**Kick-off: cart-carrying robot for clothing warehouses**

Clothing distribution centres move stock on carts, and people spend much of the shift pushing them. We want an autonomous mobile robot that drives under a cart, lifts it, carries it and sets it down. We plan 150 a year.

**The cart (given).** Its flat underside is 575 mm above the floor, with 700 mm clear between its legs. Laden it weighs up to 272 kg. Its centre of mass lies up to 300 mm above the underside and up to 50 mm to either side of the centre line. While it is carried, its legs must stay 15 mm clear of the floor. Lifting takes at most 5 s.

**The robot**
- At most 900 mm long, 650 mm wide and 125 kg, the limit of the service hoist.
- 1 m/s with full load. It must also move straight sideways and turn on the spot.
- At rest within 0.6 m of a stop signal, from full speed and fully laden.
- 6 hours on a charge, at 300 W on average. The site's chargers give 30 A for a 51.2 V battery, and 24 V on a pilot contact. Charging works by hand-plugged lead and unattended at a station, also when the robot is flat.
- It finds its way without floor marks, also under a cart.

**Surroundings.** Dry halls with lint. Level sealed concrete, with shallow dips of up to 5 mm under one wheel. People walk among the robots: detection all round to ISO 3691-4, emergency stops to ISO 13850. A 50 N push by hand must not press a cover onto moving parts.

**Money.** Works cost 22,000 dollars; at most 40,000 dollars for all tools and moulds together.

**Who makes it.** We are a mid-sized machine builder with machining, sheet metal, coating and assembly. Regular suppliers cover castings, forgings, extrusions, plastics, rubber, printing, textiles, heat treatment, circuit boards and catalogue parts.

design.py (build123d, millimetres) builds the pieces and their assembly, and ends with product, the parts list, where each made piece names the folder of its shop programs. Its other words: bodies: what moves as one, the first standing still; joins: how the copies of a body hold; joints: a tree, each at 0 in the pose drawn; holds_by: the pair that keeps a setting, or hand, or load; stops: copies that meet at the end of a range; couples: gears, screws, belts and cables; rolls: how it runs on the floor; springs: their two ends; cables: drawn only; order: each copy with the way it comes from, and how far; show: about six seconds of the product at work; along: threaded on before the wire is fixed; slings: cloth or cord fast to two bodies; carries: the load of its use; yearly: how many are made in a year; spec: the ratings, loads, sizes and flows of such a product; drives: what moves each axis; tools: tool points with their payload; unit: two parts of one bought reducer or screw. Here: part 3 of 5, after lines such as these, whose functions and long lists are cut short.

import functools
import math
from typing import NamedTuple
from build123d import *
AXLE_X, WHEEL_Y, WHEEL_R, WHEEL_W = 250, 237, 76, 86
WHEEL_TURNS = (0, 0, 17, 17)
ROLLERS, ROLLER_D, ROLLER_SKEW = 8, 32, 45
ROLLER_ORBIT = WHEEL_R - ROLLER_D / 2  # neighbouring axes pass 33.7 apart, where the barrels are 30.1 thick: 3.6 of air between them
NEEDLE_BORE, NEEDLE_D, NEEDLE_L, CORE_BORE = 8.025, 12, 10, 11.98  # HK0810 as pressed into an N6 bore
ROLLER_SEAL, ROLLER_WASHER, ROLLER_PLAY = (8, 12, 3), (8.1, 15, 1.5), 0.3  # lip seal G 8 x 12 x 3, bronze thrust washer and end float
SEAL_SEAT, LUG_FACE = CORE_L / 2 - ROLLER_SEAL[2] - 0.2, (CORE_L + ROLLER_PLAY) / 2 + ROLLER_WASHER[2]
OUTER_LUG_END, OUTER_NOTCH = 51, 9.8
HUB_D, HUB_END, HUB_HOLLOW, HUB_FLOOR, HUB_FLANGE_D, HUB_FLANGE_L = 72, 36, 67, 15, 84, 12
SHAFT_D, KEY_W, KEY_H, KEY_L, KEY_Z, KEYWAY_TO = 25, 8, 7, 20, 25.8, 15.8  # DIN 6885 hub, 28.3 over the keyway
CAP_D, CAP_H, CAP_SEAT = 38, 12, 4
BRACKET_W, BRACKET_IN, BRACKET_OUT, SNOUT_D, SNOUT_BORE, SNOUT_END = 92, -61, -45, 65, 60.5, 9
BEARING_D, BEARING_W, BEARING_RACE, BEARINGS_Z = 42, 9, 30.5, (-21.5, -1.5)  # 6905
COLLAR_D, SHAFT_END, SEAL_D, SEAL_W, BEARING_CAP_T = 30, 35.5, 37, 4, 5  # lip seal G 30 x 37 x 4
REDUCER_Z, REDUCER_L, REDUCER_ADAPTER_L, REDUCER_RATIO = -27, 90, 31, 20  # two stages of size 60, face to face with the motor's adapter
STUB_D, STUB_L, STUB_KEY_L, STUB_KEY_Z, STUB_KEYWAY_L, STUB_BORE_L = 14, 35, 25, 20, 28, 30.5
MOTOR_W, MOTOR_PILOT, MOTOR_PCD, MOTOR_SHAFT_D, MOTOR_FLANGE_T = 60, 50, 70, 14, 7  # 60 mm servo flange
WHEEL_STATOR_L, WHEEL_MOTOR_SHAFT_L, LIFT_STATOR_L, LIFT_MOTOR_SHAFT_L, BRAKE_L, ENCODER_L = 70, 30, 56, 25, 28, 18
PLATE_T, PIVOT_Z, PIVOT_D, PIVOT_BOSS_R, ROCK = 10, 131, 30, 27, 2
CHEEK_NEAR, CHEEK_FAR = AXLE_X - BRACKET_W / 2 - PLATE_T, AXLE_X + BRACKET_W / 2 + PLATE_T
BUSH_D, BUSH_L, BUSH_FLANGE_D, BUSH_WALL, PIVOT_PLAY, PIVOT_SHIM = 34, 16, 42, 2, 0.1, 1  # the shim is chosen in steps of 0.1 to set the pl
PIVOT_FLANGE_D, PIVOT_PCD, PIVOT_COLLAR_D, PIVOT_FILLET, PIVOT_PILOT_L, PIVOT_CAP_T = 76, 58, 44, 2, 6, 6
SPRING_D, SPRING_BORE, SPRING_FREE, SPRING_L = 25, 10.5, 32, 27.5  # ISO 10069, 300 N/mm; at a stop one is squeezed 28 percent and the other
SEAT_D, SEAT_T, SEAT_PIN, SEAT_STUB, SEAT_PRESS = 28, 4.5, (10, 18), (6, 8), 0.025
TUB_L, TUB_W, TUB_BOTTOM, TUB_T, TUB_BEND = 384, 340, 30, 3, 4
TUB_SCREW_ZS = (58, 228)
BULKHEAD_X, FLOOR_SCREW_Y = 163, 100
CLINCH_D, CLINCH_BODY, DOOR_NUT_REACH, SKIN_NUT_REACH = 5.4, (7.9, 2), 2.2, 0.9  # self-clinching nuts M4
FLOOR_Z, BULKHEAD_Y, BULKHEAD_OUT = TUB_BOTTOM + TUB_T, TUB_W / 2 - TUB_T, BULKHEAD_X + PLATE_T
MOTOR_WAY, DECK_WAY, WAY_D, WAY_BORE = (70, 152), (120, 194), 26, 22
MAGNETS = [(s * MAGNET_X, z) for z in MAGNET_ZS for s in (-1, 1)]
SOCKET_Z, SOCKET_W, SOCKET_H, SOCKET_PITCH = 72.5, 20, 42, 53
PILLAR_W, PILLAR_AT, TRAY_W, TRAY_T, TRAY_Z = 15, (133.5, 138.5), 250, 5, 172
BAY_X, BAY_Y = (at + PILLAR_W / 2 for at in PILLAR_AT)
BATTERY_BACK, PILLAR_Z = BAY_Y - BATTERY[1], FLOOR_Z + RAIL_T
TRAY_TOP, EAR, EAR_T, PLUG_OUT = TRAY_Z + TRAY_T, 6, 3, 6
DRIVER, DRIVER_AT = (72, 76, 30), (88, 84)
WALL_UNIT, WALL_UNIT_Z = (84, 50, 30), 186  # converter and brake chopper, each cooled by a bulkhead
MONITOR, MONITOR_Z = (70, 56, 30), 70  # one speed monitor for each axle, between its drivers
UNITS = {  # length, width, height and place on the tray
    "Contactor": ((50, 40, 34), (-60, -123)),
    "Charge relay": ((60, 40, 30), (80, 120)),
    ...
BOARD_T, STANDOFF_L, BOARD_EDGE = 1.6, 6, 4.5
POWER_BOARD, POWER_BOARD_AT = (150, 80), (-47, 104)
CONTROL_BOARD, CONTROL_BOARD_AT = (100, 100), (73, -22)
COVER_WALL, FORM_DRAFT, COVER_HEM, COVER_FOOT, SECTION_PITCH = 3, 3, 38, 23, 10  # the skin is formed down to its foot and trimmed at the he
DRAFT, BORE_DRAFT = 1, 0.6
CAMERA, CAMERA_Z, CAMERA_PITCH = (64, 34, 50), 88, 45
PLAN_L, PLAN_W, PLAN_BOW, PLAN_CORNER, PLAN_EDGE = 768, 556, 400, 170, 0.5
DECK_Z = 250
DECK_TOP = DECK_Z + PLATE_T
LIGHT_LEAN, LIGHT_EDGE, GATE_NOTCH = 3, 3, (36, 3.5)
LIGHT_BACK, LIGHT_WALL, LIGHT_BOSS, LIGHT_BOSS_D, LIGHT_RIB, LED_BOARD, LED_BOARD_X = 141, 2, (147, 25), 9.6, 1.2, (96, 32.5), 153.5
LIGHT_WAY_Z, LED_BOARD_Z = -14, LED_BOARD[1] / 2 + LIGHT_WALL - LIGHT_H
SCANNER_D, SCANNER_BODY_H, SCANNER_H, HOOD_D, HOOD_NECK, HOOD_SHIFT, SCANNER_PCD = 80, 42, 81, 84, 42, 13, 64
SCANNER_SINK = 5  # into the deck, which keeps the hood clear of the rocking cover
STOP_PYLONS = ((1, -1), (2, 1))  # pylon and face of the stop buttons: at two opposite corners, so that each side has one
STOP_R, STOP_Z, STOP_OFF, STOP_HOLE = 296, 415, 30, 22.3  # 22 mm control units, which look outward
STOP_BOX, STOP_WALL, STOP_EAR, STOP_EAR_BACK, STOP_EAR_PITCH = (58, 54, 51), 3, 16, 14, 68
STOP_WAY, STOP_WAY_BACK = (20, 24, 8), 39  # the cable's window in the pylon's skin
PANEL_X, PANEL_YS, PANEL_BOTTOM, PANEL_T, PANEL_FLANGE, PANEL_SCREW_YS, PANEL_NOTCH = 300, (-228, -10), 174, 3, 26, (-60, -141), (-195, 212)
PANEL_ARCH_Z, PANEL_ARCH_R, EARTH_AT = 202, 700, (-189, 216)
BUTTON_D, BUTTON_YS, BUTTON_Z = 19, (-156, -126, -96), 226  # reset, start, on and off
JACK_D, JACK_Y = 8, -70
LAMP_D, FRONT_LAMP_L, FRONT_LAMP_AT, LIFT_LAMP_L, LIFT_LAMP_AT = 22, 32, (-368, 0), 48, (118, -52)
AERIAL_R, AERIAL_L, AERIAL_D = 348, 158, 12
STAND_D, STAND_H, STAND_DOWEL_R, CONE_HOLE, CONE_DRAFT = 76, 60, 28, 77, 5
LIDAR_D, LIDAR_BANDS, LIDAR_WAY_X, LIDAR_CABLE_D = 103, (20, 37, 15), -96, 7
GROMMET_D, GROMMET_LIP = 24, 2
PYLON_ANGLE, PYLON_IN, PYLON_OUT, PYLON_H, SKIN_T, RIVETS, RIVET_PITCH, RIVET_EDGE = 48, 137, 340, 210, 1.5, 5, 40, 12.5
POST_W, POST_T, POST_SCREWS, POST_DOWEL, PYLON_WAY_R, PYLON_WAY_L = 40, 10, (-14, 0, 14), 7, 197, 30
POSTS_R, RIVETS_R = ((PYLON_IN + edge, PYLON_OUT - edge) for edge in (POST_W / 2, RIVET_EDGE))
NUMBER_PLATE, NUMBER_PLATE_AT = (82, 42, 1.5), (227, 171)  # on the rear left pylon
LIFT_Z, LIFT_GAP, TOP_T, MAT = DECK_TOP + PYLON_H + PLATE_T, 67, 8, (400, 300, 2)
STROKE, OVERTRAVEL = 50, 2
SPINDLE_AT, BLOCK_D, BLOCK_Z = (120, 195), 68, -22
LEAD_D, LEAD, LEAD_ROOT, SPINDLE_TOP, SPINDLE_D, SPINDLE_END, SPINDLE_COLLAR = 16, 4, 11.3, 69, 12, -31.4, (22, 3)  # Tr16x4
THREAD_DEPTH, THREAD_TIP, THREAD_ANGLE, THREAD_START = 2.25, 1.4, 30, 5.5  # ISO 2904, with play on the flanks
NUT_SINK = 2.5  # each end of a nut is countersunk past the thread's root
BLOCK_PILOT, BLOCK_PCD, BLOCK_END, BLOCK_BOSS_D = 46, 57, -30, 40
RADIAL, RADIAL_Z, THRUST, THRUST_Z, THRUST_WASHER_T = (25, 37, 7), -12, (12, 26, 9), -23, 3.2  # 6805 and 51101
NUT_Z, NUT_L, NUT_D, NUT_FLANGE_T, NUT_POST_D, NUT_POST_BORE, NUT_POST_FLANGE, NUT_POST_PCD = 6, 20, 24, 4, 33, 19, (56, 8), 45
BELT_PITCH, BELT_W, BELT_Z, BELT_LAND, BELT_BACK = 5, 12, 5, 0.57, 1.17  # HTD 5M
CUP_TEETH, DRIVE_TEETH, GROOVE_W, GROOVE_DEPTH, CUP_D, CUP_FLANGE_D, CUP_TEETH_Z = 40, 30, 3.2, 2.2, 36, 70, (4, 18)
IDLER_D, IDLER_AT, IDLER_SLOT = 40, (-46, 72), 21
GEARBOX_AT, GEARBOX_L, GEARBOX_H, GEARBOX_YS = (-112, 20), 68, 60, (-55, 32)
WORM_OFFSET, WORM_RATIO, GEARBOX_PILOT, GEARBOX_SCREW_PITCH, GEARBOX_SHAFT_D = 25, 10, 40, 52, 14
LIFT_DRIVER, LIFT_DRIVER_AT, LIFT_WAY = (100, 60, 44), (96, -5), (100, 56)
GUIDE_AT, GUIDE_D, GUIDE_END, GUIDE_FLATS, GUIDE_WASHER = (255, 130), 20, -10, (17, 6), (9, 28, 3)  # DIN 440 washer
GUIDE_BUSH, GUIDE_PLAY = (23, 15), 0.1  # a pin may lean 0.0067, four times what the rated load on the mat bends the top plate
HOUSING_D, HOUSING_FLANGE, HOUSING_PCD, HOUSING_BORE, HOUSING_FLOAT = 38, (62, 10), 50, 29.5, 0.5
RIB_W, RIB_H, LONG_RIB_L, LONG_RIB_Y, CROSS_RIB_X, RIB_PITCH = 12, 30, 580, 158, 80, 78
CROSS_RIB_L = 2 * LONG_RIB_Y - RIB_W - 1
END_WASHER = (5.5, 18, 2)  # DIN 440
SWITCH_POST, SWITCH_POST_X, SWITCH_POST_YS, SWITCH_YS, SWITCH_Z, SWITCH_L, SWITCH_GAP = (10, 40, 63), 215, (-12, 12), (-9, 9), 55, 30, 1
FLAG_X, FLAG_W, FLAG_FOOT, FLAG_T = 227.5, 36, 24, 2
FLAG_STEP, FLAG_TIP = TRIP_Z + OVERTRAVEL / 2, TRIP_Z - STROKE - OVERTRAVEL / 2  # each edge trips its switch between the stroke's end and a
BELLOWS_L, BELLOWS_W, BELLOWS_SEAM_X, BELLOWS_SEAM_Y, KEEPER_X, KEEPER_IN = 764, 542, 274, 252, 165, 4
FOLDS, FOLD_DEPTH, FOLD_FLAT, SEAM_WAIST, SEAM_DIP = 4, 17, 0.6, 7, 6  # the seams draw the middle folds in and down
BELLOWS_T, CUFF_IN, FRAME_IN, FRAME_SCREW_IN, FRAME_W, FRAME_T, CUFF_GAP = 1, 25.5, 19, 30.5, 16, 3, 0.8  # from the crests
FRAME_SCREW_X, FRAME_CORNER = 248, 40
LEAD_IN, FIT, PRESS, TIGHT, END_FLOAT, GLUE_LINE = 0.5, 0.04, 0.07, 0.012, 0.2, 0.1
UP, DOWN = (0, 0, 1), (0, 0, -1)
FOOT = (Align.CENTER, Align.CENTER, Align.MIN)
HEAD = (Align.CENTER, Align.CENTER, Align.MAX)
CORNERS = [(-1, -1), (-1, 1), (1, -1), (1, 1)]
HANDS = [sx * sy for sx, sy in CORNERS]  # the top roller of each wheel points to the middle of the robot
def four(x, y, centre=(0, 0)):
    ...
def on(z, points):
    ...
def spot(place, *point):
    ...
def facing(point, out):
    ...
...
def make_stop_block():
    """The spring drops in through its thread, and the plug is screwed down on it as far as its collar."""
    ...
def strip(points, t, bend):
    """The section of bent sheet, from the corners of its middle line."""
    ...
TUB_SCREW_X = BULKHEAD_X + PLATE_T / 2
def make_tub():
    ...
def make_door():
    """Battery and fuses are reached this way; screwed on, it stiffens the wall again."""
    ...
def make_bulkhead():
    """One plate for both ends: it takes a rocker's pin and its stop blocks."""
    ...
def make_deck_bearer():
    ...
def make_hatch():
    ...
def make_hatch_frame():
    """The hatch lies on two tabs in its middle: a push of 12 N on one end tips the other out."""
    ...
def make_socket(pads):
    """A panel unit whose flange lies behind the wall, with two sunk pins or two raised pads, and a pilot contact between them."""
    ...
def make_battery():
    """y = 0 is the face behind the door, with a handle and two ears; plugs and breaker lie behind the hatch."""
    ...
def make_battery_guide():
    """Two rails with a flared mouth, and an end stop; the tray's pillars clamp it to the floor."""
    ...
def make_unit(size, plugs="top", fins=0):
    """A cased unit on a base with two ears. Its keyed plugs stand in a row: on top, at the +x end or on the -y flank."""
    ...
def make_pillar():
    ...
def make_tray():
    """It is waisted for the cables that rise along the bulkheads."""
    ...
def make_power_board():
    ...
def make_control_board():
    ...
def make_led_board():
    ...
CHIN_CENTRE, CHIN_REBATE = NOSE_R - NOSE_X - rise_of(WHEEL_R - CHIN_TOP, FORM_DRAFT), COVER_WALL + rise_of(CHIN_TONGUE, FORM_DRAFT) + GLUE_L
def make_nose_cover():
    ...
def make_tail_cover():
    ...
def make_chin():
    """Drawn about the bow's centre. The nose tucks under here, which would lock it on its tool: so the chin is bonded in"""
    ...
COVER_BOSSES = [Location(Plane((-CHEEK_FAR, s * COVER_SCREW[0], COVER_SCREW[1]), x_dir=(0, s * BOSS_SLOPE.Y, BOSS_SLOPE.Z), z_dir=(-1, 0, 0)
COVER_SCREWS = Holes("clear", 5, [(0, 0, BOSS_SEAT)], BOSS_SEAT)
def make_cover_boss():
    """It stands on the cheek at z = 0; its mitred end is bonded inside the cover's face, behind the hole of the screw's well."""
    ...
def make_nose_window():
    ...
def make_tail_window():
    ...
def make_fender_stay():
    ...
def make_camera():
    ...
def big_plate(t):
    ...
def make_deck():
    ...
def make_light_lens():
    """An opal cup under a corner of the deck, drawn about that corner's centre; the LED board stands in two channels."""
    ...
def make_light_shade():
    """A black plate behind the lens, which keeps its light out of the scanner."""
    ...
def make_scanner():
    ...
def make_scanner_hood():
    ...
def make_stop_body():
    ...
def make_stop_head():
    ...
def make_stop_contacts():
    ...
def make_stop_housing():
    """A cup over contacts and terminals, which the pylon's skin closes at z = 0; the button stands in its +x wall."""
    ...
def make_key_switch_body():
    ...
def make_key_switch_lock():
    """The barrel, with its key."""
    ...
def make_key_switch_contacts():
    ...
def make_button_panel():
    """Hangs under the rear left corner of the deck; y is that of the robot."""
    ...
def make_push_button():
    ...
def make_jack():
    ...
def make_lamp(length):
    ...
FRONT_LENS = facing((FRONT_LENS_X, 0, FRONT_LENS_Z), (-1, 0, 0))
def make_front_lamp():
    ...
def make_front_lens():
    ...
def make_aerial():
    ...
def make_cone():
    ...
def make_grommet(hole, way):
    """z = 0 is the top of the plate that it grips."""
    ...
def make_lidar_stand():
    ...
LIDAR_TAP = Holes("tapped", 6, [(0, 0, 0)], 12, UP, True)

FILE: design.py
def make_lidar_base():
    with BuildPart() as base:
        Cylinder(LIDAR_D / 2, LIDAR_BANDS[0], align=FOOT)
        chamfer(base.edges().group_by(Axis.Z)[0], 1)
        with Locations(facing((2 - LIDAR_D / 2, 0, 11), (-1, 0, 0))):  # plug
            Cylinder(6, 7, align=FOOT)
        drill(LIDAR_TAP, Holes("drilled", 4, [(s * STAND_DOWEL_R, 0, 0) for s in (-1, 1)], 7, UP, True))
    return base.part


def make_lidar_window():
    with BuildPart() as window:
        Cylinder(LIDAR_D / 2 - 1, LIDAR_BANDS[1], align=FOOT)
    return window.part


def make_lidar_cap():
    with BuildPart() as cap:
        Cylinder(LIDAR_D / 2, LIDAR_BANDS[2], align=FOOT)
        fillet(cap.edges().group_by(Axis.Z)[-1], 4)
    return cap.part


def make_pylon_post():
    with BuildPart() as post:
        Box(POST_W, POST_T, PYLON_H, align=FOOT)
        drill(*POST_HOLES)
    return post.part


def make_pylon_skin():
    with BuildPart() as skin:
        with BuildSketch():
            with Locations((PYLON_IN, 0)):
                Rectangle(PYLON_OUT - PYLON_IN, PYLON_H, align=Align.MIN)
            with Locations([(r, z) for r in RIVETS_R for z in RIVET_ZS]):
                Circle(1.6, mode=Mode.SUBTRACT)
        extrude(amount=SKIN_T)
    return skin.part


def make_button_skin():
    """The skin under a stop button, with the holes of two clinch nuts and the cable's window."""
    with BuildPart() as skin:
        add(make_pylon_skin())
        with BuildSketch():
            with Locations([(STOP_R + x, STOP_Z - DECK_TOP + y) for x, y, _ in STOP_EAR_SCREWS.at]):
                Circle(CLINCH_D / 2)
            with Locations((STOP_R - STOP_WAY_BACK, STOP_Z - DECK_TOP)):
                RectangleRounded(*STOP_WAY)
        extrude(amount=SKIN_T, mode=Mode.SUBTRACT)
    return skin.part


def make_number_plate():
    with BuildPart() as plate:
        with BuildSketch():
            RectangleRounded(*NUMBER_PLATE[:2], 2)
        extrude(amount=NUMBER_PLATE[2])
    return plate.part


# ---------------------------------------------------------------- lift


def make_lift_base():
    with BuildPart() as base:
        add(big_plate(-PLATE_T))
        with BuildSketch():
            for places, d in ((SPINDLES, BLOCK_PILOT), (GUIDES, HOUSING_D), ([GEARBOX_AT], GEARBOX_PILOT), ([LIFT_WAY], WAY_D)):
                with Locations(places):
                    Circle(d / 2)
            with Locations(IDLERS):  # the belt is tightened in these slots
                SlotOverall(IDLER_SLOT, PLATE_T)
            with Locations(PYLON_WAYS[-1]):
                SlotOverall(PYLON_WAY_L, POST_T)
        extrude(amount=-PLATE_T, mode=Mode.SUBTRACT)
        drill(*LIFT_BASE_HOLES)
    return base.part


TOP_POCKET = SPINDLE_TOP + OVERTRAVEL + 1 - LIFT_GAP


def make_top_plate():
    with BuildPart() as top:
        add(big_plate(TOP_T))
        with Locations(SPINDLES):
            Cylinder(NUT_POST_BORE / 2, TOP_POCKET, align=FOOT, mode=Mode.SUBTRACT)
        drill(*TOP_HOLES)
    return top.part


def make_rib(length):
    with BuildPart() as rib:
        Box(RIB_W, RIB_H, length)
        drill(rib_taps(length))
    return rib.part


def make_long_rib():
    return make_rib(LONG_RIB_L)


def make_cross_rib():
    return make_rib(CROSS_RIB_L)


def make_mat():
    with BuildPart() as mat:
        with BuildSketch():
            RectangleRounded(*MAT[:2], 40)
        extrude(amount=MAT[2])
    return mat.part


def fold_line(depth=0.0, z=0.0, slack=0.0):
    """A crest or a root: four bows, which meet in a crease at each seam."""
    x, y, low = BELLOWS_SEAM_X, BELLOWS_SEAM_Y - depth - slack * SEAM_WAIST, z - slack * SEAM_DIP
    with BuildLine(mode=Mode.PRIVATE) as line:
        for s in (-1, 1):
            ThreePointArc((s * x, -s * y, low), (s * (BELLOWS_L / 2 - depth), 0, z), (s * x, s * y, low))
            ThreePointArc((s * x, s * y, low), (0, s * (BELLOWS_W / 2 - depth), z), (-s * x, s * y, low))
    return line.wire()


def cuff_plan(inset):
    """An edge of the cuffs or of the frames that clamp them."""
    crest = Face(fold_line())
    with BuildSketch() as outline:
        offset(crest, -inset)
        fillet(outline.vertices(), FRAME_CORNER - inset)
    return outline.sketch


def bellows_body(inset):
    """The pleated outside, or the room in it. A fold is blunt, and wider on its outer face."""
    first, grow = BELLOWS_T + FOLD_FLAT / 2, 0.7 * (BELLOWS_T - inset)
    pleat, lines = (LIFT_GAP - 2 * first) / FOLDS / 2, []
    for k in range(2 * FOLDS + 1):
        depth, half = (FOLD_DEPTH, FOLD_FLAT / 2 + 0.7 * inset) if k % 2 else (0, FOLD_FLAT / 2 + grow)
        lines += [fold_line(depth + inset, first + k * pleat + s * half, math.sin(math.pi * k / FOLDS / 2)) for s in (-1, 1)]
    return Solid.make_loft([fold_line(inset, inset), *lines[1:-1], fold_line(inset, LIFT_GAP - inset)], ruled=True)


@functools.cache
def bellows_ring():
    """Coated knit, with a cuff at each end for the clamp frames. Four panels are sewn together in a crease at each corner; their seam allowances are left out"""
    with BuildPart() as bellows:
        add(bellows_body(0))
        add(bellows_body(BELLOWS_T), mode=Mode.SUBTRACT)
        extrude(cuff_plan(CUFF_IN), LIFT_GAP, mode=Mode.SUBTRACT)
    return bellows.part


def make_bellows_side():
    with BuildPart() as panel:
        add(bellows_ring())
        Box(2 * BELLOWS_SEAM_X, PLAN_W, 4 * LIFT_GAP, align=(Align.CENTER, Align.MIN, Align.CENTER), mode=Mode.INTERSECT)
    return panel.part


def make_bellows_end():
    with BuildPart() as panel:
        add(bellows_ring())
        split(bisect_by=Plane.YZ.offset(BELLOWS_SEAM_X))
    return panel.part


def make_frame(holes):
    with BuildPart() as frame:
        with BuildSketch():
            add(cuff_plan(FRAME_IN))
            add(cuff_plan(FRAME_IN + FRAME_W), mode=Mode.SUBTRACT)
        extrude(amount=FRAME_T)
        drill(holes)
    return frame.part


def make_lower_frame():
    return make_frame(LOWER_FRAME_TAPS)


def make_upper_frame():
    return make_frame(UPPER_FRAME_TAPS)


SPINDLE_KEY_Z, THREAD_FROM, THREAD_BEVEL = -7, SPINDLE_COLLAR[1] + 1.5 * LEAD, (LEAD_D - LEAD_ROOT) / 2


def cut_thread(root, open_to, start, end):
    """Cuts a right-hand trapezoidal groove from its root's radius; on the +x side, its first turn begins at z = start."""
    mouth = THREAD_TIP / 2 + abs(open_to - root) * math.tan(math.radians(THREAD_ANGLE / 2))
    with BuildPart(mode=Mode.PRIVATE) as turn:
        with BuildLine():
            Helix(LEAD, LEAD, root)
        sweep(section([(root, -THREAD_TIP / 2), (open_to, -mouth), (open_to, mouth), (root, THREAD_TIP / 2)], 0), is_frenet=True)
    for k in range(math.ceil((end - start + mouth) / LEAD)):
        add(Pos(0, 0, start + k * LEAD) * turn.part, mode=Mode.SUBTRACT)


def screw_section():
    r, (collar, high) = (SPINDLE_D - 0.03) / 2, SPINDLE_COLLAR
    journal = [(0, SPINDLE_END), (r, SPINDLE_END), (r, 0), (collar / 2, 0), (collar / 2, high), (LEAD_ROOT / 2, high), (LEAD_ROOT / 2, THREAD_FROM)]
    return section([*journal, (LEAD_D / 2, THREAD_FROM + THREAD_BEVEL), (LEAD_D / 2, SPINDLE_TOP - 1.5), (LEAD_D / 2 - 1.5, SPINDLE_TOP), (0, SPINDLE_TOP)], sharp=[(collar / 2, high)])


def make_lift_screw():
    with BuildPart() as screw:
        revolve(screw_section(), Axis.Z)
        cut_thread(LEAD_D / 2 - THREAD_DEPTH, LEAD_D / 2 + 0.3, THREAD_START, SPINDLE_TOP)
        with BuildSketch(key_seat(SPINDLE_D, 2.5, SPINDLE_KEY_Z)):
            SlotOverall(10, 4)
        extrude(amount=4, mode=Mode.SUBTRACT)
        drill(SPINDLE_THREAD)
    return screw.part


def nut_section():
    seat, top, r, bore = NUT_Z + NUT_FLANGE_T, NUT_Z + NUT_L, (NUT_D + PRESS) / 2, (LEAD_D - LEAD) / 2
    outside = [(bore + NUT_SINK, NUT_Z), (NUT_POST_D / 2, NUT_Z), (NUT_POST_D / 2, seat), (r, seat), (r, top), (bore + NUT_SINK, top)]
    return section([*outside, (bore, top - NUT_SINK), (bore, NUT_Z + NUT_SINK)])


def make_lift_nut():
    bore = (LEAD_D - LEAD) / 2
    with BuildPart() as nut:
        revolve(nut_section(), Axis.Z)
        cut_thread(bore + THREAD_DEPTH, bore - 0.3, THREAD_START - LEAD / 2, NUT_Z + NUT_L)
    return nut.part


def make_nut_post():
    seat, floor, (flange, t) = NUT_Z + NUT_FLANGE_T, NUT_Z + NUT_L + 1, NUT_POST_FLANGE
    with BuildPart() as post:
        outside = [(NUT_D / 2, seat), (NUT_POST_D / 2, seat), (NUT_POST_D / 2, LIFT_GAP - t), (flange / 2, LIFT_GAP - t), (flange / 2, LIFT_GAP)]
        revolve(section([*outside, (NUT_POST_BORE / 2, LIFT_GAP), (NUT_POST_BORE / 2, floor), (NUT_D / 2, floor)]), Axis.Z)
        drill(NUT_POST_TAPS)
    return post.part


def pitch_r(teeth):
    return teeth * BELT_PITCH / 2 / math.pi


def grooves(teeth):
    with BuildSketch() as shape:
        with PolarLocations(pitch_r(teeth) - BELT_LAND - GROOVE_DEPTH + 3, teeth):
            SlotOverall(6, GROOVE_W)
    return shape.sketch

def cup_section():
    (low, high), r, foot, seat = CUP_TEETH_Z, pitch_r(CUP_TEETH) - BELT_LAND, THRUST_Z + THRUST[2], RADIAL_Z + RADIAL[2]
    hub = [(SPINDLE_D / 2, foot), ((RADIAL[0] + TIGHT) / 2, foot), ((RADIAL[0] + TIGHT) / 2, seat), (14, seat), (14, seat + 1), (CUP_D / 2 + 3, seat + 1), (CUP_D / 2 + 3, low - 1.5)]
    return section([*hub, (CUP_FLANGE_D / 2, low - 1.5), (CUP_FLANGE_D / 2, low), (r, low), (r, high), (CUP_D / 2, high), (CUP_D / 2, 0), (SPINDLE_D / 2, 0)], 0.4)


def make_cup_pulley():
    """The nut sinks into its cup, which keeps the lift low."""
    with BuildPart() as pulley:
        revolve(cup_section(), Axis.Z)
        extrude(Pos(0, 0, CUP_TEETH_Z[0]) * grooves(CUP_TEETH), CUP_TEETH_Z[1], mode=Mode.SUBTRACT)
        with Locations((SPINDLE_D / 2 + 1.8, 0, 0)):
            Box(4, 4, 20, align=(Align.MAX, Align.CENTER, Align.MAX), mode=Mode.SUBTRACT)
    return pulley.part


def make_bearing_block():
    """The radial bearing floats in its seat, so that the thrust bearing takes the whole load."""
    top, pilot, seat, shoulder = RADIAL_Z + RADIAL[2], (BLOCK_PILOT - FIT) / 2, RADIAL[1] / 2, RADIAL_Z - 2 * END_FLOAT
    outside = [(7, BLOCK_END), (BLOCK_BOSS_D / 2, BLOCK_END), (BLOCK_BOSS_D / 2, BLOCK_Z), (BLOCK_D / 2, BLOCK_Z), (BLOCK_D / 2, -PLATE_T), (pilot, -PLATE_T), (pilot, top)]
    inside = [(seat, top), (seat, shoulder), (16.5, shoulder), (16.5, RADIAL_Z - 2), (THRUST[1] / 2 + 0.5, RADIAL_Z - 2), (THRUST[1] / 2 + 0.5, THRUST_Z), (7, THRUST_Z)]
    with BuildPart() as block:
        revolve(section(outside + inside), Axis.Z)
        drill(BLOCK_SCREWS)
    return block.part


GUIDE_STOP = GUIDE_END + STROKE + OVERTRAVEL


def make_guide_pin():
    """A spanner holds it by the flats at its foot, which stay below the bush."""
    r, (flats, high) = (GUIDE_D - GUIDE_PLAY) / 2, GUIDE_FLATS
    with BuildPart() as pin:
        revolve(section([(0, GUIDE_END), (r, GUIDE_END), (r, LIFT_GAP), (0, LIFT_GAP)], 2 * LEAD_IN), Axis.Z)
        with Locations([(0, s * (flats + r) / 2, GUIDE_END) for s in (-1, 1)]):
            Box(GUIDE_D, r, high, align=FOOT, mode=Mode.SUBTRACT)
        drill(*GUIDE_THREADS)
    return pin.part


def make_guide_housing():
    """Its top is the lift's lower stop; the shoulder under the bush stops the pin's washer. It floats onto its pin before it is screwed tight."""
    r, (flange, t), top = HOUSING_D / 2, HOUSING_FLANGE, LIFT_GAP - OVERTRAVEL
    with BuildPart() as housing:
        outside = [(HOUSING_BORE / 2, -4), (r - HOUSING_FLOAT, -4), (r - HOUSING_FLOAT, 0), (flange / 2, 0), (flange / 2, t), (r, t), (r, top)]
        revolve(section([*outside, (GUIDE_BUSH[0] / 2, top), (GUIDE_BUSH[0] / 2, GUIDE_STOP), (HOUSING_BORE / 2, GUIDE_STOP)]), Axis.Z)
        drill(HOUSING_TAPS)
    return housing.part


WORM = Location(Plane((GEARBOX_L / 2 + 6, -WORM_OFFSET, -GEARBOX_H / 2 - 1), x_dir=UP, z_dir=(-1, 0, 0)))  # the motor's flange on the gearbox
GEARBOX_TAPS = Holes("tapped", 6, on(0, GEARBOX_XY), 12, blind=True)
WORM_TAPS = REDUCER_TAPS._replace(at=[spot(WORM, x, y, 0) for x, y, _ in REDUCER_TAPS.at], along=(-1, 0, 0))
PULLEY_Z, DRIVE_KEY_Z = 1, PLATE_T + 18


def make_gearbox():
    low, high = GEARBOX_YS
    with BuildPart() as gearbox:
        with BuildSketch():
            with Locations((0, (low + high) / 2)):
                RectangleRounded(GEARBOX_L, high - low, 8)
        extrude(amount=-GEARBOX_H)
        extrude(WORM * motor_flange(), 12)
        Cylinder(GEARBOX_PILOT / 2 - 0.15, 3, align=FOOT)
        revolve(section([(0, 3), (8.6, 3), (8.6, -20), (19.5, -20), (19.5, -42), (8.6, -42), (8.6, -54), (0, -54)], 0), Axis.Z, mode=Mode.SUBTRACT)
        with Locations(WORM):
            Cylinder(MOTOR_PILOT / 2, 4, align=FOOT, mode=Mode.SUBTRACT)
            Cylinder(11.1, 27, align=FOOT, mode=Mode.SUBTRACT)
            Cylinder(5.6, 66, align=FOOT, mode=Mode.SUBTRACT)
        drill(GEARBOX_TAPS, WORM_TAPS)
    return gearbox.part


def make_gearbox_output():
    r = (GEARBOX_SHAFT_D - 0.02) / 2
    with BuildPart() as output:
        revolve(section([(0, PLATE_T + 30), (r, PLATE_T + 30), (r, PLATE_T + PULLEY_Z), (8.5, PLATE_T + PULLEY_Z), (8.5, -20.1), (18.8, -20.1), (18.8, -41.9), (8.5, -41.9), (8.5, -53.9), (0, -53.9)], 0), Axis.Z)
        with BuildSketch(key_seat(GEARBOX_SHAFT_D, 3, DRIVE_KEY_Z)):
            SlotOverall(20, 5)
        extrude(amount=5, mode=Mode.SUBTRACT)
    return output.part


def make_gearbox_worm():
    with BuildPart() as worm:
        revolve(section([(0, 65.9), (5.5, 65.9), (5.5, 26.9), (11, 26.9), (11, 5), (MOTOR_SHAFT_D / 2, 5), (MOTOR_SHAFT_D / 2, LIFT_MOTOR_SHAFT_L + 0.2), (0, LIFT_MOTOR_SHAFT_L + 0.2)], 0), Axis.Z)
        motor_keyway(5, LIFT_MOTOR_SHAFT_L)
    return worm.part


def make_drive_pulley():
    r = pitch_r(DRIVE_TEETH) - BELT_LAND
    with BuildPart() as pulley:
        revolve(section([(7, 0), (25.5, 0), (25.5, 1.5), (r, 1.5), (r, 18.5), (25.5, 18.5), (25.5, 20), (16.5, 20), (16.5, 28), (7, 28)], 0), Axis.Z)
        extrude(Pos(0, 0, 1.5) * grooves(DRIVE_TEETH), 17, mode=Mode.SUBTRACT)
        with Locations((9.3, 0, 0)):
            Box(5, 5, 28, align=(Align.MAX, Align.CENTER, Align.MIN), mode=Mode.SUBTRACT)
        drill(PULLEY_TAP)
    return pulley.part


PULLEY_TAP = Holes("tapped", 5, [(0, 16.5, 24)], 11, (0, -1, 0))


def make_idler_sleeve():
    with BuildPart() as sleeve:
        revolve(section([(4.1, 0), (10, 0), (10, 2), (7, 2), (7, 20), (10, 20), (10, 22), (4.1, 22)], 0), Axis.Z)
    return sleeve.part


def make_idler_roller():
    r = IDLER_D / 2
    with BuildPart() as roller:
        revolve(section([(7.05, 2.1), (r + 3, 2.1), (r + 3, 4), (r, 4), (r, 18), (r + 3, 18), (r + 3, 19.9), (7.05, 19.9)], 0), Axis.Z)
    return roller.part


# The belt's wheels in its order, with the radius of its pitch line; a minus where it runs on its back
BELT_WHEELS = [
    (SPINDLES[3], pitch_r(CUP_TEETH)),
    (SPINDLES[1], pitch_r(CUP_TEETH)),
    (IDLERS[0], -IDLER_D / 2 - BELT_BACK),
    (GEARBOX_AT, pitch_r(DRIVE_TEETH)),
    (IDLERS[1], -IDLER_D / 2 - BELT_BACK),
    (SPINDLES[0], pitch_r(CUP_TEETH)),
    (SPINDLES[2], pitch_r(CUP_TEETH)),
]


@functools.cache
def belt_line(out):
    """The belt's pitch line, moved outward by so much."""
    ends = []
    for (a, ra), (b, rb) in zip(BELT_WHEELS, BELT_WHEELS[1:] + BELT_WHEELS[:1]):
        span = Vector(b) - Vector(a)
        way = span.normalized().rotate(Axis.Z, -math.degrees(math.asin((rb - ra) / span.length)))
        right = way.rotate(Axis.Z, -90)
        ends.append((Vector(a) + right * (ra + out), Vector(b) + right * (rb + out), way))
    with BuildLine() as line:
        for (start, end, way), (again, _, _) in zip(ends, ends[1:] + ends[:1]):
            Line(start, end)
            TangentArc(end, again, tangent=way)
    return line.wire()


BELT_TEETH = round(belt_line(0).length / BELT_PITCH)


def belt_point(along, depth):
    share = along / (BELT_TEETH * BELT_PITCH) % 1
    return belt_line(0).position_at(share) + belt_line(0).tangent_at(share).rotate(Axis.Z, 90) * (BELT_LAND + depth)


@functools.cache
def belt_teeth():
    return [belt_point(k * BELT_PITCH, -BELT_LAND) for k in range(BELT_TEETH)]


def meshed(centre, teeth):
    """The place of a pulley, turned so that its grooves take the belt's teeth."""
    seated = [p - Vector(centre) for p in belt_teeth() if abs((p - Vector(centre)).length - pitch_r(teeth)) < 0.001]
    middle = seated[len(seated) // 2]
    return Pos(*centre, LIFT_Z) * Rot(0, 0, math.degrees(math.atan2(middle.Y, middle.X)) % (360 / teeth))


def make_belt():
    tooth = [(-1.45, 0.02), (-0.7, 1.8), (0.7, 1.8), (1.45, 0.02)]
    with BuildPart() as belt:
        with BuildSketch():
            make_face(belt_line(BELT_BACK).edges())
            Polygon(*[belt_point(k * BELT_PITCH + along, depth - 0.04) for k in range(BELT_TEETH) for along, depth in tooth], align=None, mode=Mode.SUBTRACT)
        extrude(amount=BELT_W)
    return belt.part


def make_switch_post():
    with BuildPart() as post:
        Box(*SWITCH_POST, align=FOOT)
        drill(*SWITCH_POST_HOLES)
    return post.part


def make_limit_switch():
    with BuildPart() as switch:
        Cylinder(4, SWITCH_L, align=HEAD)
    return switch.part


def make_flag():
    """Its step comes before the left switch at the bottom; its tongue leaves the right one at the top."""
    with BuildPart() as flag:
        extrude(Plane.XZ * strip([(FLAG_FOOT, -FLAG_T / 2), (FLAG_T / 2, -FLAG_T / 2), (FLAG_T / 2, FLAG_TIP - LIFT_GAP)], FLAG_T, FLAG_T), FLAG_W / 2, both=True)
        with Locations((0, 0, FLAG_STEP - LIFT_GAP)):
            Box(FLAG_T, FLAG_W, LIFT_GAP, align=(Align.MIN, Align.MAX, Align.MAX), mode=Mode.SUBTRACT)
        drill(FLAG_SCREWS)
    return flag.part


# ---------------------------------------------------------------- places

SIDES = (-1, 1)
TURNED_OVER = Rot(180, 0, 0)


def across(x, out):
    """A plate across the robot: its y is the height and its z looks to the nose (-1) or the tail (1)."""
    return Location(Plane((x, 0, 0), x_dir=(0, out, 0), z_dir=(out, 0, 0)))


def outboard(point, side):
    return Location(Plane(point, x_dir=(-side, 0, 0), z_dir=(0, side, 0)))


DRIVES = [outboard((sx * AXLE_X, sy * WHEEL_Y, WHEEL_R), sy) for sx, sy in CORNERS]
HUBS = [drive * Rot(0, 0, turn) for drive, turn in zip(DRIVES, WHEEL_TURNS)]
ROLLER_SEATS = [hub * Rot(0, 0, 360 * k / ROLLERS) * Pos(ROLLER_ORBIT, 0, 0) * Rot(-hand * ROLLER_SKEW, 0, 0) for hub, hand in zip(HUBS, HANDS) for k in range(ROLLERS)]
ROLLER_ENDS = [seat * flip for seat in ROLLER_SEATS for flip in (Location(), TURNED_OVER)]
REDUCERS, BEARING_CAPS = ([drive * Pos(0, 0, z) for drive in DRIVES] for z in (REDUCER_Z, SNOUT_END))
MOTORS = [reducer * Pos(0, 0, -REDUCER_L) for reducer in REDUCERS]
CHEEKS = [place for s in SIDES for place in (across(s * (CHEEK_NEAR + PLATE_T), -s), across(s * (CHEEK_FAR - PLATE_T), s))]
BULKHEADS = [across(s * BULKHEAD_X, s) for s in SIDES]
BEARERS = [Location(Plane((s * BULKHEAD_OUT, 0, DECK_Z), x_dir=(s, 0, 0), z_dir=(0, s, 0))) for s in SIDES]
PIVOTS = [bulkhead * Pos(0, PIVOT_Z, PLATE_T) for bulkhead in BULKHEADS]
STOP_BLOCKS = [bulkhead * seat for bulkhead in BULKHEADS for seat in STOP_SEATS]
SPRING_SEATS = SEAT_HOLES.seats(*CHEEKS[::2])
WALL, DOOR = outboard((0, -BULKHEAD_Y, 0), -1), outboard((0, TUB_W / 2, 0), 1)
DRIVERS = [Location(Plane((sx * BULKHEAD_X, sy * DRIVER_AT[0], DRIVER_AT[1]), x_dir=UP, z_dir=(-sx, 0, 0))) for sx, sy in CORNERS]
WALL_UNITS, MONITORS = ([Location(Plane((s * BULKHEAD_X, 0, z), x_dir=(0, s, 0), z_dir=(-s, 0, 0))) for s in SIDES] for z in (WALL_UNIT_Z, MONITOR_Z))
BATTERY_SEAT = Pos(0, BAY_Y, FLOOR_Z)
TRAY_SEAT, DECK, LIFT, TAIL = Pos(0, 0, TRAY_Z), Pos(0, 0, DECK_Z), Pos(0, 0, LIFT_Z), Rot(0, 0, 180)
BOSSES = [end * boss for end in (Location(), TAIL) for boss in COVER_BOSSES]
BOARD_Z, STAND_TOP = TRAY_TOP + STANDOFF_L, DECK_TOP + STAND_H
STOREY, TOP = Pos(0, 0, DECK_TOP), LIFT * Pos(0, 0, LIFT_GAP)
*BUTTONS, JACK, RELEASE = [across(PANEL_X, 1) * Pos(y, BUTTON_Z) for y, _ in PANEL_CUTS]
STOP_HOUSINGS = [PYLONS[k] * Location(Plane((STOP_R, s * (POST_T / 2 + SKIN_T), STOP_Z), x_dir=(1, 0, 0), z_dir=(0, s, 0))) for k, s in STOP_PYLONS]
STOPS = [housing * Rot(0, -DRAFT, 0) * Location(Plane((0, 0, STOP_OFF), x_dir=UP, z_dir=(1, 0, 0))) for housing in STOP_HOUSINGS]
PLAIN_SKINS = [(k, s) for k in range(4) for s in SIDES if (k, s) not in STOP_PYLONS]
PANEL, SCANNER_SEATS = DECK * Pos(PANEL_X, 0, 0), [DECK * scanner * Pos(0, 0, SCANNER_SINK) for scanner in SCANNERS]
CUPS = [meshed(at, CUP_TEETH) for at in SPINDLES]
GEARBOX, LIFT_OUTPUT = Pos(*GEARBOX_AT, LIFT_Z - PLATE_T), meshed(GEARBOX_AT, DRIVE_TEETH)
LIFT_MOTOR = GEARBOX * WORM
LIFT_DRIVER_SEAT = Pos(*LIFT_DRIVER_AT, LIFT_Z - PLATE_T) * TURNED_OVER
SWITCHES = [facing((FLAG_X - SWITCH_GAP, y, LIFT_Z + SWITCH_Z), (1, 0, 0)) for y in SWITCH_YS]


def skin_seat(k, side):
    return PYLONS[k] * Location(Plane((0, (side * (POST_T + SKIN_T) + SKIN_T) / 2, DECK_TOP), x_dir=(1, 0, 0), z_dir=(0, -1, 0)))


def ear_screws(size, *places):
    return [place * Pos(x, y, EAR_T) for place in places for x, y in ears(size, (0, 0))]


def times(places, piece):
    return [place * piece for place in places]


if __name__ == "__main__":
    cap, button, sunk = (functools.partial(make_screw, style) for style in ("cap", "button", "sunk"))
    dowel, insert, push_button, button_nut = make_dowel(4, 12), make_insert(), make_push_button(), make_nut(BUTTON_D, 22, 3)
    brake, encoder = make_motor_brake(), make_motor_encoder()
    outer_rh, outer_lh, inner_rh, inner_lh = make_outer_disc_rh(), make_outer_disc_lh(), make_inner_disc_rh(), make_inner_disc_lh()
    assembly = Compound(
        children=[
            Location() * make_tub(),  # Tub-1
            *times(BULKHEADS, make_bulkhead()),  # Bulkhead
            *times([facing((sx * TUB_SCREW_X, sy * TUB_W / 2, z), (0, sy, 0)) for sy in SIDES for sx in SIDES for z in TUB_SCREW_ZS], button(5, 12)),  # Tub wall screw
            *times([facing(p, DOWN) for p in on(TUB_BOTTOM, four(TUB_SCREW_X, FLOOR_SCREW_Y))], button(5, 12)),  # Tub floor screw
            *times(BEARERS, make_deck_bearer()),  # Deck bearer
            *times(BEARER_BOLTS.seats(*BEARERS), cap(6, 16)),  # Bearer screw
            *times([*[bulkhead * Pos(p) for bulkhead in BULKHEADS for p in on(PLATE_T, WAYS)], LIFT * Pos(*LIFT_WAY)], make_grommet(WAY_D, WAY_BORE)),  # Way grommet
            WALL * make_hatch(),  # Hatch-1
            WALL * Pos(0, 0, -3) * make_hatch_frame(),  # Hatch frame-1
            *times([WALL * Pos(p) for p in on(-3, MAGNETS)], make_dowel(10, 3)),  # Hatch magnet
            DOOR * make_door(),  # Door-1
            *times([DOOR * Pos(p) * TURNED_OVER for p in on(-TUB_T, DOOR_XZ)], make_clinch_nut(DOOR_NUT_REACH)),  # Door nut
            *times([DOOR * Pos(p) for p in on(TUB_T, DOOR_XZ)], button(4, 8)),  # Door screw
            WALL * Pos(0, SOCKET_Z, 0) * make_socket(False),  # Charging socket-1
            DOOR * Pos(0, SOCKET_Z, 0) * make_socket(True),  # Dock contacts-1
            *times([wall * Pos(0, SOCKET_Z + s * SOCKET_PITCH / 2, TUB_T) for wall in (WALL, DOOR) for s in SIDES], button(4, 8)),  # Socket screw
            BATTERY_SEAT * make_battery(),  # Battery-1
            *times(BATTERY_SCREWS.seats(BATTERY_SEAT), cap(6, 16)),  # Battery screw
            Pos(0, 0, FLOOR_Z) * make_battery_guide(),  # Battery guide-1
            *times([Pos(p) for p in on(PILLAR_Z, four(*PILLAR_AT))], make_pillar()),  # Tray pillar
            *times([facing(p, DOWN) for p in on(TUB_BOTTOM, four(*PILLAR_AT))], button(6, 20)),  # Pillar screw
            TRAY_SEAT * make_tray(),  # Tray-1
            *times(TRAY_SCREWS.seats(TRAY_SEAT), cap(6, 16)),  # Tray screw
            Pos(*UNITS["Contactor"][1], TRAY_TOP) * make_unit(UNITS["Contactor"][0]),  # Contactor-1
            Pos(*UNITS["Charge relay"][1], TRAY_TOP) * make_unit(UNITS["Charge relay"][0]),  # Charge relay-1
            Pos(*UNITS["Safety controller"][1], TRAY_TOP) * make_unit(UNITS["Safety controller"][0]),  # Safety controller-1
            Pos(*UNITS["Computer"][1], TRAY_TOP) * make_unit(UNITS["Computer"][0], "flank", 9),  # Computer-1
            Pos(*UNITS["Radio"][1], TRAY_TOP) * make_unit(UNITS["Radio"][0]),  # Radio-1
            *times([place for size, at in UNITS.values() for place in ear_screws(size, Pos(*at, TRAY_TOP))], cap(4, 8)),  # Unit screw
            *times(STANDOFF_TAPS.seats(TRAY_SEAT), make_standoff()),  # Standoff
            Pos(*POWER_BOARD_AT, BOARD_Z) * make_power_board(),  # Power board-1
            Pos(*CONTROL_BOARD_AT, BOARD_Z) * make_control_board(),  # Control board-1
            *times(STANDOFF_TAPS.seats(TRAY_SEAT * Pos(0, 0, STANDOFF_L + BOARD_T)), cap(3, 6)),  # Board screw
            *times(DRIVERS, make_unit(DRIVER, "end", 6)),  # Wheel driver
            *times(ear_screws(DRIVER, *DRIVERS), cap(4, 10)),  # Driver screw
            WALL_UNITS[0] * make_unit(WALL_UNIT, "flank", 4),  # Converter-1
            WALL_UNITS[1] * make_unit(WALL_UNIT, "flank", 4),  # Brake chopper-1
            *times(ear_screws(WALL_UNIT, *WALL_UNITS), cap(4, 10)),  # Wall unit screw
            *times(MONITORS, make_unit(MONITOR, "flank")),  # Speed monitor
            *times(ear_screws(MONITOR, *MONITORS), cap(4, 10)),  # Monitor screw
            *times(PIVOTS, make_pivot_pin()),  # Pivot pin
            *times(PIVOT_SCREWS.seats(*BULKHEADS), cap(8, 20)),  # Pivot screw
            *times([pivot * Pos(0, 0, PIVOT_END - PIVOT_SHIM) for pivot in PIVOTS], make_ring(PIVOT_D + 0.1, BUSH_FLANGE_D, PIVOT_SHIM)),  # Pivot shim
            *times([pivot * Pos(0, 0, PIVOT_END) for pivot in PIVOTS], make_pivot_cap()),  # Pivot cap
            *times([pivot * Pos(0, 0, PIVOT_END + PIVOT_CAP_T) for pivot in PIVOTS], cap(10, 25)),  # Pivot bolt
            *times(STOP_BLOCKS, make_stop_block()),  # Stop block
            *times(STOP_SCREWS.seats(*BULKHEADS), cap(8, 25)),  # Stop block screw
            *times(SPRING_THREAD.seats(*STOP_BLOCKS), make_spring_plug()),  # Spring plug
            *times([seat * Pos(0, 0, SEAT_T) for seat in SPRING_SEATS], make_ring(SPRING_BORE, SPRING_D, SPRING_L)),  # Rocker spring
            *times(SPRING_SEATS, make_spring_seat()),  # Spring seat
            *times(CHEEKS, make_axle_cheek()),  # Axle cheek
            *times([cheek * Pos(0, PIVOT_Z, PLATE_T) for cheek in CHEEKS], make_flanged_bush(PIVOT_D, BUSH_D, BUSH_L, BUSH_FLANGE_D)),  # Pivot bush
            *times(CHEEK_SCREWS.seats(*CHEEKS), cap(8, 25)),  # Cheek screw
            *times(CHEEK_DOWELS.seats(*[cheek * Pos(0, 0, -PLATE_T - 9) for cheek in CHEEKS]), make_pull_dowel()),  # Cheek dowel
            *times([cheek * Pos(0, CAMERA_Z, PLATE_T) for cheek in CHEEKS[1::2]], make_camera()),  # Camera
            *times(CAMERA_SCREWS.seats(*CHEEKS[1::2]), cap(4, 16)),  # Camera screw
            *times(DRIVES, make_drive_bracket()),  # Drive bracket
            *times([drive * Pos(0, 0, z) for drive in DRIVES for z in BEARINGS_Z], make_ring(BEARING_RACE + 0.5, BEARING_D, BEARING_W, 0.3)),  # Wheel bearing outer ring
            *times([drive * Pos(0, 0, z) for drive in DRIVES for z in BEARINGS_Z], make_ring(SHAFT_D, BEARING_RACE, BEARING_W, 0.3)),  # Wheel bearing inner ring
            *times(BEARING_CAPS, make_bearing_cap()),  # Bearing cap
            *times([seat * Pos(0, 0, BEARING_CAP_T - SEAL_W) for seat in BEARING_CAPS], make_lip_seal(COLLAR_D, SEAL_D, SEAL_W)),  # Shaft seal
            *times(HUBS, make_wheel_shaft()),  # Wheel shaft
            *times([hub * Pos(0, 0, BEARINGS_Z[1] + BEARING_W) for hub in HUBS], make_hub_spacer()),  # Hub spacer
            *times([hub * Location(key_seat(SHAFT_D, 4, KEY_Z)) for hub in HUBS], make_hub_key()),  # Hub key
            *times(REDUCERS, make_reducer()),  # Reducer
            *times([hub * Pos(0, 0, REDUCER_Z) for hub in HUBS], make_reducer_output()),  # Reducer output
            *times(REDUCERS, make_reducer_input()),  # Reducer input
            *times([hub * Location(key_seat(STUB_D, 3, REDUCER_Z + STUB_KEY_Z)) for hub in HUBS], make_key(5, 5, STUB_KEY_L)),  # Reducer key
            *times(REDUCER_SCREWS.seats(*BEARING_CAPS), sunk(5, 50)),  # Reducer screw
            *times(MOTORS, make_motor_stator(WHEEL_STATOR_L)),  # Wheel motor stator
            *times(MOTORS, make_motor_rotor(WHEEL_STATOR_L, WHEEL_MOTOR_SHAFT_L)),  # Wheel motor rotor
            *times([motor * Pos(0, 0, -WHEEL_STATOR_L) for motor in MOTORS], brake),  # Wheel motor brake
            *times([motor * Pos(0, 0, -WHEEL_STATOR_L - BRAKE_L) for motor in MOTORS], encoder),  # Wheel motor encoder
            *times(MOTOR_SCREWS.seats(*MOTORS, LIFT_MOTOR), cap(5, 16)),  # Motor screw
            *times(DRIVES, make_fender_stay()),  # Fender stay
            *times(STAY_SCREWS.seats(*DRIVES), cap(4, 10)),  # Stay screw
            *times(HUBS, make_hub()),  # Hub
            *times([seat * Pos(0, 0, -row.depth) for hub in HUBS for row in CLOCK_HOLES for seat in row.seats(hub)], dowel),  # Hub dowel
            *times([hub for hub, hand in zip(HUBS, HANDS) if hand > 0], outer_rh),  # Outer disc RH
            *times([hub for hub, hand in zip(HUBS, HANDS) if hand < 0], outer_lh),  # Outer disc LH
            *times([hub * TURNED_OVER for hub, hand in zip(HUBS, HANDS) if hand > 0], inner_rh),  # Inner disc RH
            *times([hub * TURNED_OVER for hub, hand in zip(HUBS, HANDS) if hand < 0], inner_lh),  # Inner disc LH
            *times(OUTER_DISC_SCREWS.seats(*HUBS), button(4, 12)),  # Outer disc screw
            *times(INNER_DISC_SCREWS.seats(*[hub * TURNED_OVER for hub in HUBS]), button(4, 12)),  # Inner disc screw
            *times([hub * Pos(0, 0, HUB_END) for hub in HUBS], make_hub_cap()),  # Hub cap
            *times([hub * Pos(0, 0, HUB_END + CAP_SEAT) for hub in HUBS], cap(8, 20)),  # Hub bolt
            *times(ROLLER_SEATS, make_roller_core()),  # Roller core
            *times(ROLLER_SEATS, make_roller_tread()),  # Roller tread
            *times(ROLLER_SEATS, make_roller_pin()),  # Roller pin
            *times([end * Pos(0, 0, SEAL_SEAT - NEEDLE_L - 0.3) for end in ROLLER_ENDS], make_ring(NEEDLE_BORE, NEEDLE_D, NEEDLE_L)),  # Needle bearing
            *times([end * Pos(0, 0, SEAL_SEAT) for end in ROLLER_ENDS], make_lip_seal(*ROLLER_SEAL)),  # Roller seal
            *times([end * Pos(0, 0, LUG_FACE - ROLLER_WASHER[2]) for end in ROLLER_ENDS], make_ring(*ROLLER_WASHER)),  # Roller thrust washer
            *times([seat * Pos(0, 0, OUTER_LUG_END) for seat in ROLLER_SEATS], button(4, 6)),  # Roller screw
            Location() * make_nose_cover(),  # Nose cover-1
            Location() * make_nose_window(),  # Nose window-1

            Pos(CHIN_CENTRE, 0, COVER_HEM) * make_chin(),  # Chin-1
            TAIL * make_tail_cover(),  # Tail cover-1
            TAIL * make_tail_window(),  # Tail window-1
            *times(BOSSES, make_cover_boss()),  # Cover boss
            *times(COVER_SCREWS.seats(*BOSSES), cap(5, 30)),  # Cover screw
            *times(FENDER_SCREWS.seats(Location(), TAIL), button(3, 6)),  # Fender screw
            DECK * make_deck(),  # Deck-1
            *times(DECK_SCREWS.seats(DECK), sunk(6, 16)),  # Deck screw
            *times([DECK * light for light in LIGHTS], make_light_lens()),  # Light lens
            *times([DECK * light * Pos(LIGHT_BACK, 0, 0) * Rot(0, -LIGHT_LEAN, 0) * across(0, -1) for light in LIGHTS], make_light_shade()),  # Light shade
            *times([DECK * light * Pos(LIGHT_BOSS[0], s * LIGHT_BOSS[1], 0) for light in LIGHTS for s in SIDES], insert),  # Lens insert
            *times([DECK * light * across(LED_BOARD_X, 1) * Pos(0, LED_BOARD_Z, 0) for light in LIGHTS], make_led_board()),  # LED board
            *times(LIGHT_SCREWS.seats(DECK), sunk(4, 16)),  # Lens screw
            *times(SCANNER_SEATS, make_scanner()),  # Scanner
            *times([seat * Pos(HOOD_SHIFT, 0, -SCANNER_BODY_H) for seat in SCANNER_SEATS], make_scanner_hood()),  # Scanner hood
            *times(SCANNER_SCREWS.seats(DECK), sunk(5, 12)),  # Scanner screw
            *times(STOP_HOUSINGS, make_stop_housing()),  # Stop housing
            *times(STOP_EAR_SCREWS.seats(*STOP_HOUSINGS), button(4, 8)),  # Stop housing screw
            *times([seat * Pos(0, 0, -STOP_WALL - SKIN_T) * TURNED_OVER for seat in STOP_EAR_SCREWS.seats(*STOP_HOUSINGS)], make_clinch_nut(SKIN_NUT_REACH)),  # Skin nut
            *times(STOPS, make_stop_body()),  # Stop button body
            *times(STOPS, make_stop_head()),  # Stop button head
            *times([seat * Pos(0, 0, -STOP_WALL - 6) for seat in STOPS], make_ring(22, 29, 6)),  # Stop button nut
            *times([seat * Pos(0, 0, -13) for seat in STOPS], make_stop_contacts()),  # Stop button contacts
            PANEL * make_button_panel(),  # Button panel-1
            *times(PANEL_SCREWS.seats(PANEL), button(4, 10)),  # Panel screw
            facing((PANEL_X - PANEL_T, *EARTH_AT), (-1, 0, 0)) * button(4, 6),  # Earth screw-1
            *times(BUTTONS[:2], push_button),  # Push button
            *times([seat * Pos(0, 0, -PANEL_T - 3) for seat in BUTTONS[:2]], button_nut),  # Push button nut
            BUTTONS[2] * push_button,  # Push switch-1
            BUTTONS[2] * Pos(0, 0, -PANEL_T - 3) * button_nut,  # Push switch nut-1
            RELEASE * make_key_switch_body(),  # Key switch body-1
            RELEASE * Pos(0, 0, 2) * make_key_switch_lock(),  # Key switch lock-1
            RELEASE * Pos(0, 0, -PANEL_T - 5) * make_ring(22, 28.6, 5),  # Key switch nut-1
            RELEASE * Pos(0, 0, -16) * make_key_switch_contacts(),  # Key switch contacts-1
            JACK * make_jack(),  # Release jack-1
            JACK * Pos(0, 0, -PANEL_T - 4) * make_nut(JACK_D, 13, 4),  # Jack nut-1
            DECK * Pos(*FRONT_LAMP_AT) * make_front_lamp(),  # Front lamp-1
            DECK * Pos(*FRONT_LAMP_AT) * FRONT_LENS * make_front_lens(),  # Front lamp lens-1
            STOREY * PYLONS[0] * Pos(AERIAL_R, 0, 0) * make_aerial(),  # Aerial-1
            STOREY * Pos(LIDAR_WAY_X, 0, 0) * make_grommet(GROMMET_D, LIDAR_CABLE_D + 0.2),  # Lidar grommet-1
            STOREY * Pos(0, 0, GLUE_LINE) * make_cone(),  # Lidar cone-1
            STOREY * make_lidar_stand(),  # Lidar stand-1
            Pos(0, STAND_DOWEL_R, DECK_TOP - 6) * dowel,  # Stand dowel-1
            Pos(-STAND_DOWEL_R, 0, STAND_TOP - 6) * dowel,  # Lidar dowel-1
            Pos(STAND_DOWEL_R, 0, STAND_TOP - 6) * make_diamond_pin(),  # Diamond pin-1
            Pos(0, 0, STAND_TOP) * make_lidar_base(),  # Lidar base-1
            Pos(0, 0, STAND_TOP + LIDAR_BANDS[0]) * make_lidar_window(),  # Lidar window-1
            Pos(0, 0, STAND_TOP + sum(LIDAR_BANDS[:2])) * make_lidar_cap(),  # Lidar cap-1
            LIDAR_SCREW.seats(DECK)[0] * cap(6, 80),  # Lidar screw-1
            *times([STOREY * pylon * Pos(r, 0, 0) * turn for pylon in PYLONS for r, turn in zip(POSTS_R, (Location(), TAIL))], make_pylon_post()),  # Pylon post
            *times([skin_seat(*face) for face in PLAIN_SKINS], make_pylon_skin()),  # Pylon skin
            *times([skin_seat(*face) for face in STOP_PYLONS], make_button_skin()),  # Button skin
            skin_seat(2, -1) * Pos(*NUMBER_PLATE_AT, SKIN_T) * make_number_plate(),  # Number plate-1
            *times([skin_seat(k, -1) * Pos(r, z, SKIN_T) for k in range(4) for r in RIVETS_R for z in RIVET_ZS], make_rivet()),  # Pylon rivet
            *times([Pos(p) for z in (DECK_TOP, DECK_TOP + PYLON_H) for p in on(z - 6, POST_DOWEL_XY)], dowel),  # Pylon dowel
            *times(PYLON_FOOT_SCREWS.seats(DECK), sunk(5, 25)),  # Pylon foot screw
            *times(PYLON_TOP_SCREWS.seats(LIFT), sunk(5, 25)),  # Pylon top screw
            LIFT * make_lift_base(),  # Lift base-1
            *times(KEEPER_TAPS.seats(LIFT), cap(3, 6)),  # Keeper screw
            *times([LIFT * Pos(*at) for at in SPINDLES], make_bearing_block()),  # Bearing block
            *times(BLOCK_SCREWS.seats(*[LIFT * Pos(*at) for at in SPINDLES]), cap(5, 20)),  # Block screw
            *times([LIFT * Pos(*at, BLOCK_END) * TURNED_OVER for at in SPINDLES], make_flanged_bush(SPINDLE_D, 14, 7, 20)),  # Block bush
            *times([LIFT * Pos(*at, THRUST_Z) for at in SPINDLES], make_thrust_race(THRUST, THRUST_WASHER_T)),  # Thrust bearing race
            *times([LIFT * Pos(*at, THRUST_Z + THRUST[2] - THRUST_WASHER_T) for at in SPINDLES], make_ring(*THRUST[:2], THRUST_WASHER_T)),  # Thrust bearing washer
            *times([LIFT * Pos(*at, RADIAL_Z) for at in SPINDLES], make_ring(29.3, *RADIAL[1:], 0.3)),  # Pulley bearing outer ring
            *times([LIFT * Pos(*at, RADIAL_Z) for at in SPINDLES], make_ring(RADIAL[0], 28.8, RADIAL[2], 0.3)),  # Pulley bearing inner ring
            *times(CUPS, make_cup_pulley()),  # Cup pulley
            *times(CUPS, make_lift_screw()),  # Lift screw
            *times([cup * Location(key_seat(SPINDLE_D, 2.5, SPINDLE_KEY_Z)) for cup in CUPS], make_key(4, 4, 10)),  # Lift screw key
            *times([cup * Pos(0, 0, SPINDLE_END - END_WASHER[2]) for cup in CUPS], make_ring(*END_WASHER)),  # End washer
            *times([cup * Pos(0, 0, SPINDLE_END - END_WASHER[2]) * TURNED_OVER for cup in CUPS], button(5, 10)),  # End screw
            GEARBOX * make_gearbox(),  # Worm gearbox-1
            LIFT_OUTPUT * Pos(0, 0, -PLATE_T) * make_gearbox_output(),  # Worm wheel shaft-1
            LIFT_MOTOR * make_gearbox_worm(),  # Worm-1
            *times(GEARBOX_SCREWS.seats(LIFT), sunk(6, 20)),  # Gearbox screw
            LIFT_MOTOR * make_motor_stator(LIFT_STATOR_L),  # Lift motor stator-1
            LIFT_MOTOR * make_motor_rotor(LIFT_STATOR_L, LIFT_MOTOR_SHAFT_L),  # Lift motor rotor-1
            LIFT_MOTOR * Pos(0, 0, -LIFT_STATOR_L) * brake,  # Lift motor brake-1
            LIFT_MOTOR * Pos(0, 0, -LIFT_STATOR_L - BRAKE_L) * encoder,  # Lift motor encoder-1
            LIFT_OUTPUT * Location(key_seat(GEARBOX_SHAFT_D, 3, DRIVE_KEY_Z - PLATE_T)) * make_key(5, 5, 20),  # Drive pulley key-1
            LIFT_OUTPUT * Pos(0, 0, PULLEY_Z) * make_drive_pulley(),  # Drive pulley-1
            PULLEY_TAP.seats(LIFT_OUTPUT * Pos(0, -1.5, PULLEY_Z))[0] * make_set_screw(5, 8),  # Pulley set screw-1
            *times([LIFT * Pos(*at) for at in IDLERS], make_idler_sleeve()),  # Idler sleeve
            *times([LIFT * Pos(*at) for at in IDLERS], make_idler_roller()),  # Idler roller
            *times([LIFT * Pos(*at, 22) for at in IDLERS], cap(8, 45)),  # Idler bolt
            *times([LIFT * Pos(*at, -PLATE_T - 1.6) for at in IDLERS], make_ring(8.4, 16, 1.6)),  # Idler washer
            *times([LIFT * Pos(*at, -PLATE_T - 1.6) * TURNED_OVER for at in IDLERS], make_nut(8, 13, 9.2)),  # Idler nut
            LIFT * Pos(0, 0, BELT_Z) * make_belt(),  # Belt-1
            LIFT_DRIVER_SEAT * make_unit(LIFT_DRIVER, "flank", 5),  # Lift driver-1
            *times(ear_screws(LIFT_DRIVER, LIFT_DRIVER_SEAT), cap(4, 10)),  # Lift driver screw
            LIFT * Pos(*LIFT_LAMP_AT, -PLATE_T) * make_lamp(LIFT_LAMP_L),  # Lift lamp-1
            LIFT * Pos(SWITCH_POST_X, 0, 0) * make_switch_post(),  # Switch post-1
            *times(SWITCH_POST_SCREWS.seats(LIFT), sunk(5, 20)),  # Switch post screw
            *times(SWITCHES, make_limit_switch()),  # Limit switch
            *times([facing((SWITCH_POST_X - SWITCH_POST[0] / 2, y, LIFT_Z + SWITCH_Z), (-1, 0, 0)) for y in SWITCH_YS], make_nut(8, 13, 4)),  # Switch nut
            *times([LIFT * Pos(*at) for at in GUIDES], make_guide_housing()),  # Guide housing
            *times([LIFT * Pos(*at, LIFT_GAP - OVERTRAVEL - GUIDE_BUSH[1]) for at in GUIDES], make_ring(GUIDE_D, *GUIDE_BUSH)),  # Guide bush
            *times(HOUSING_SCREWS.seats(LIFT), button(5, 20)),  # Housing screw
            *times([LIFT, LIFT * TAIL], make_bellows_side()),  # Bellows side
            *times([LIFT, LIFT * TAIL], make_bellows_end()),  # Bellows end
            *times([LIFT * Pos(p) for z in (0, LIFT_GAP - CUFF_GAP) for p in on(z, FRAME_XY)], make_ring(4.3, 9, CUFF_GAP)),  # Frame washer
            LIFT * Pos(0, 0, CUFF_GAP) * make_lower_frame(),  # Lower bellows frame-1
            *times(LOWER_FRAME_SCREWS.seats(LIFT), button(4, 16)),  # Lower frame screw
            TOP * Pos(0, 0, -CUFF_GAP - FRAME_T) * make_upper_frame(),  # Upper bellows frame-1
            *times(UPPER_FRAME_SCREWS.seats(TOP), sunk(3, 12)),  # Upper frame screw
            *times(CUPS, make_lift_nut()),  # Lift nut
            *times([LIFT * Pos(*at) for at in SPINDLES], make_nut_post()),  # Nut post
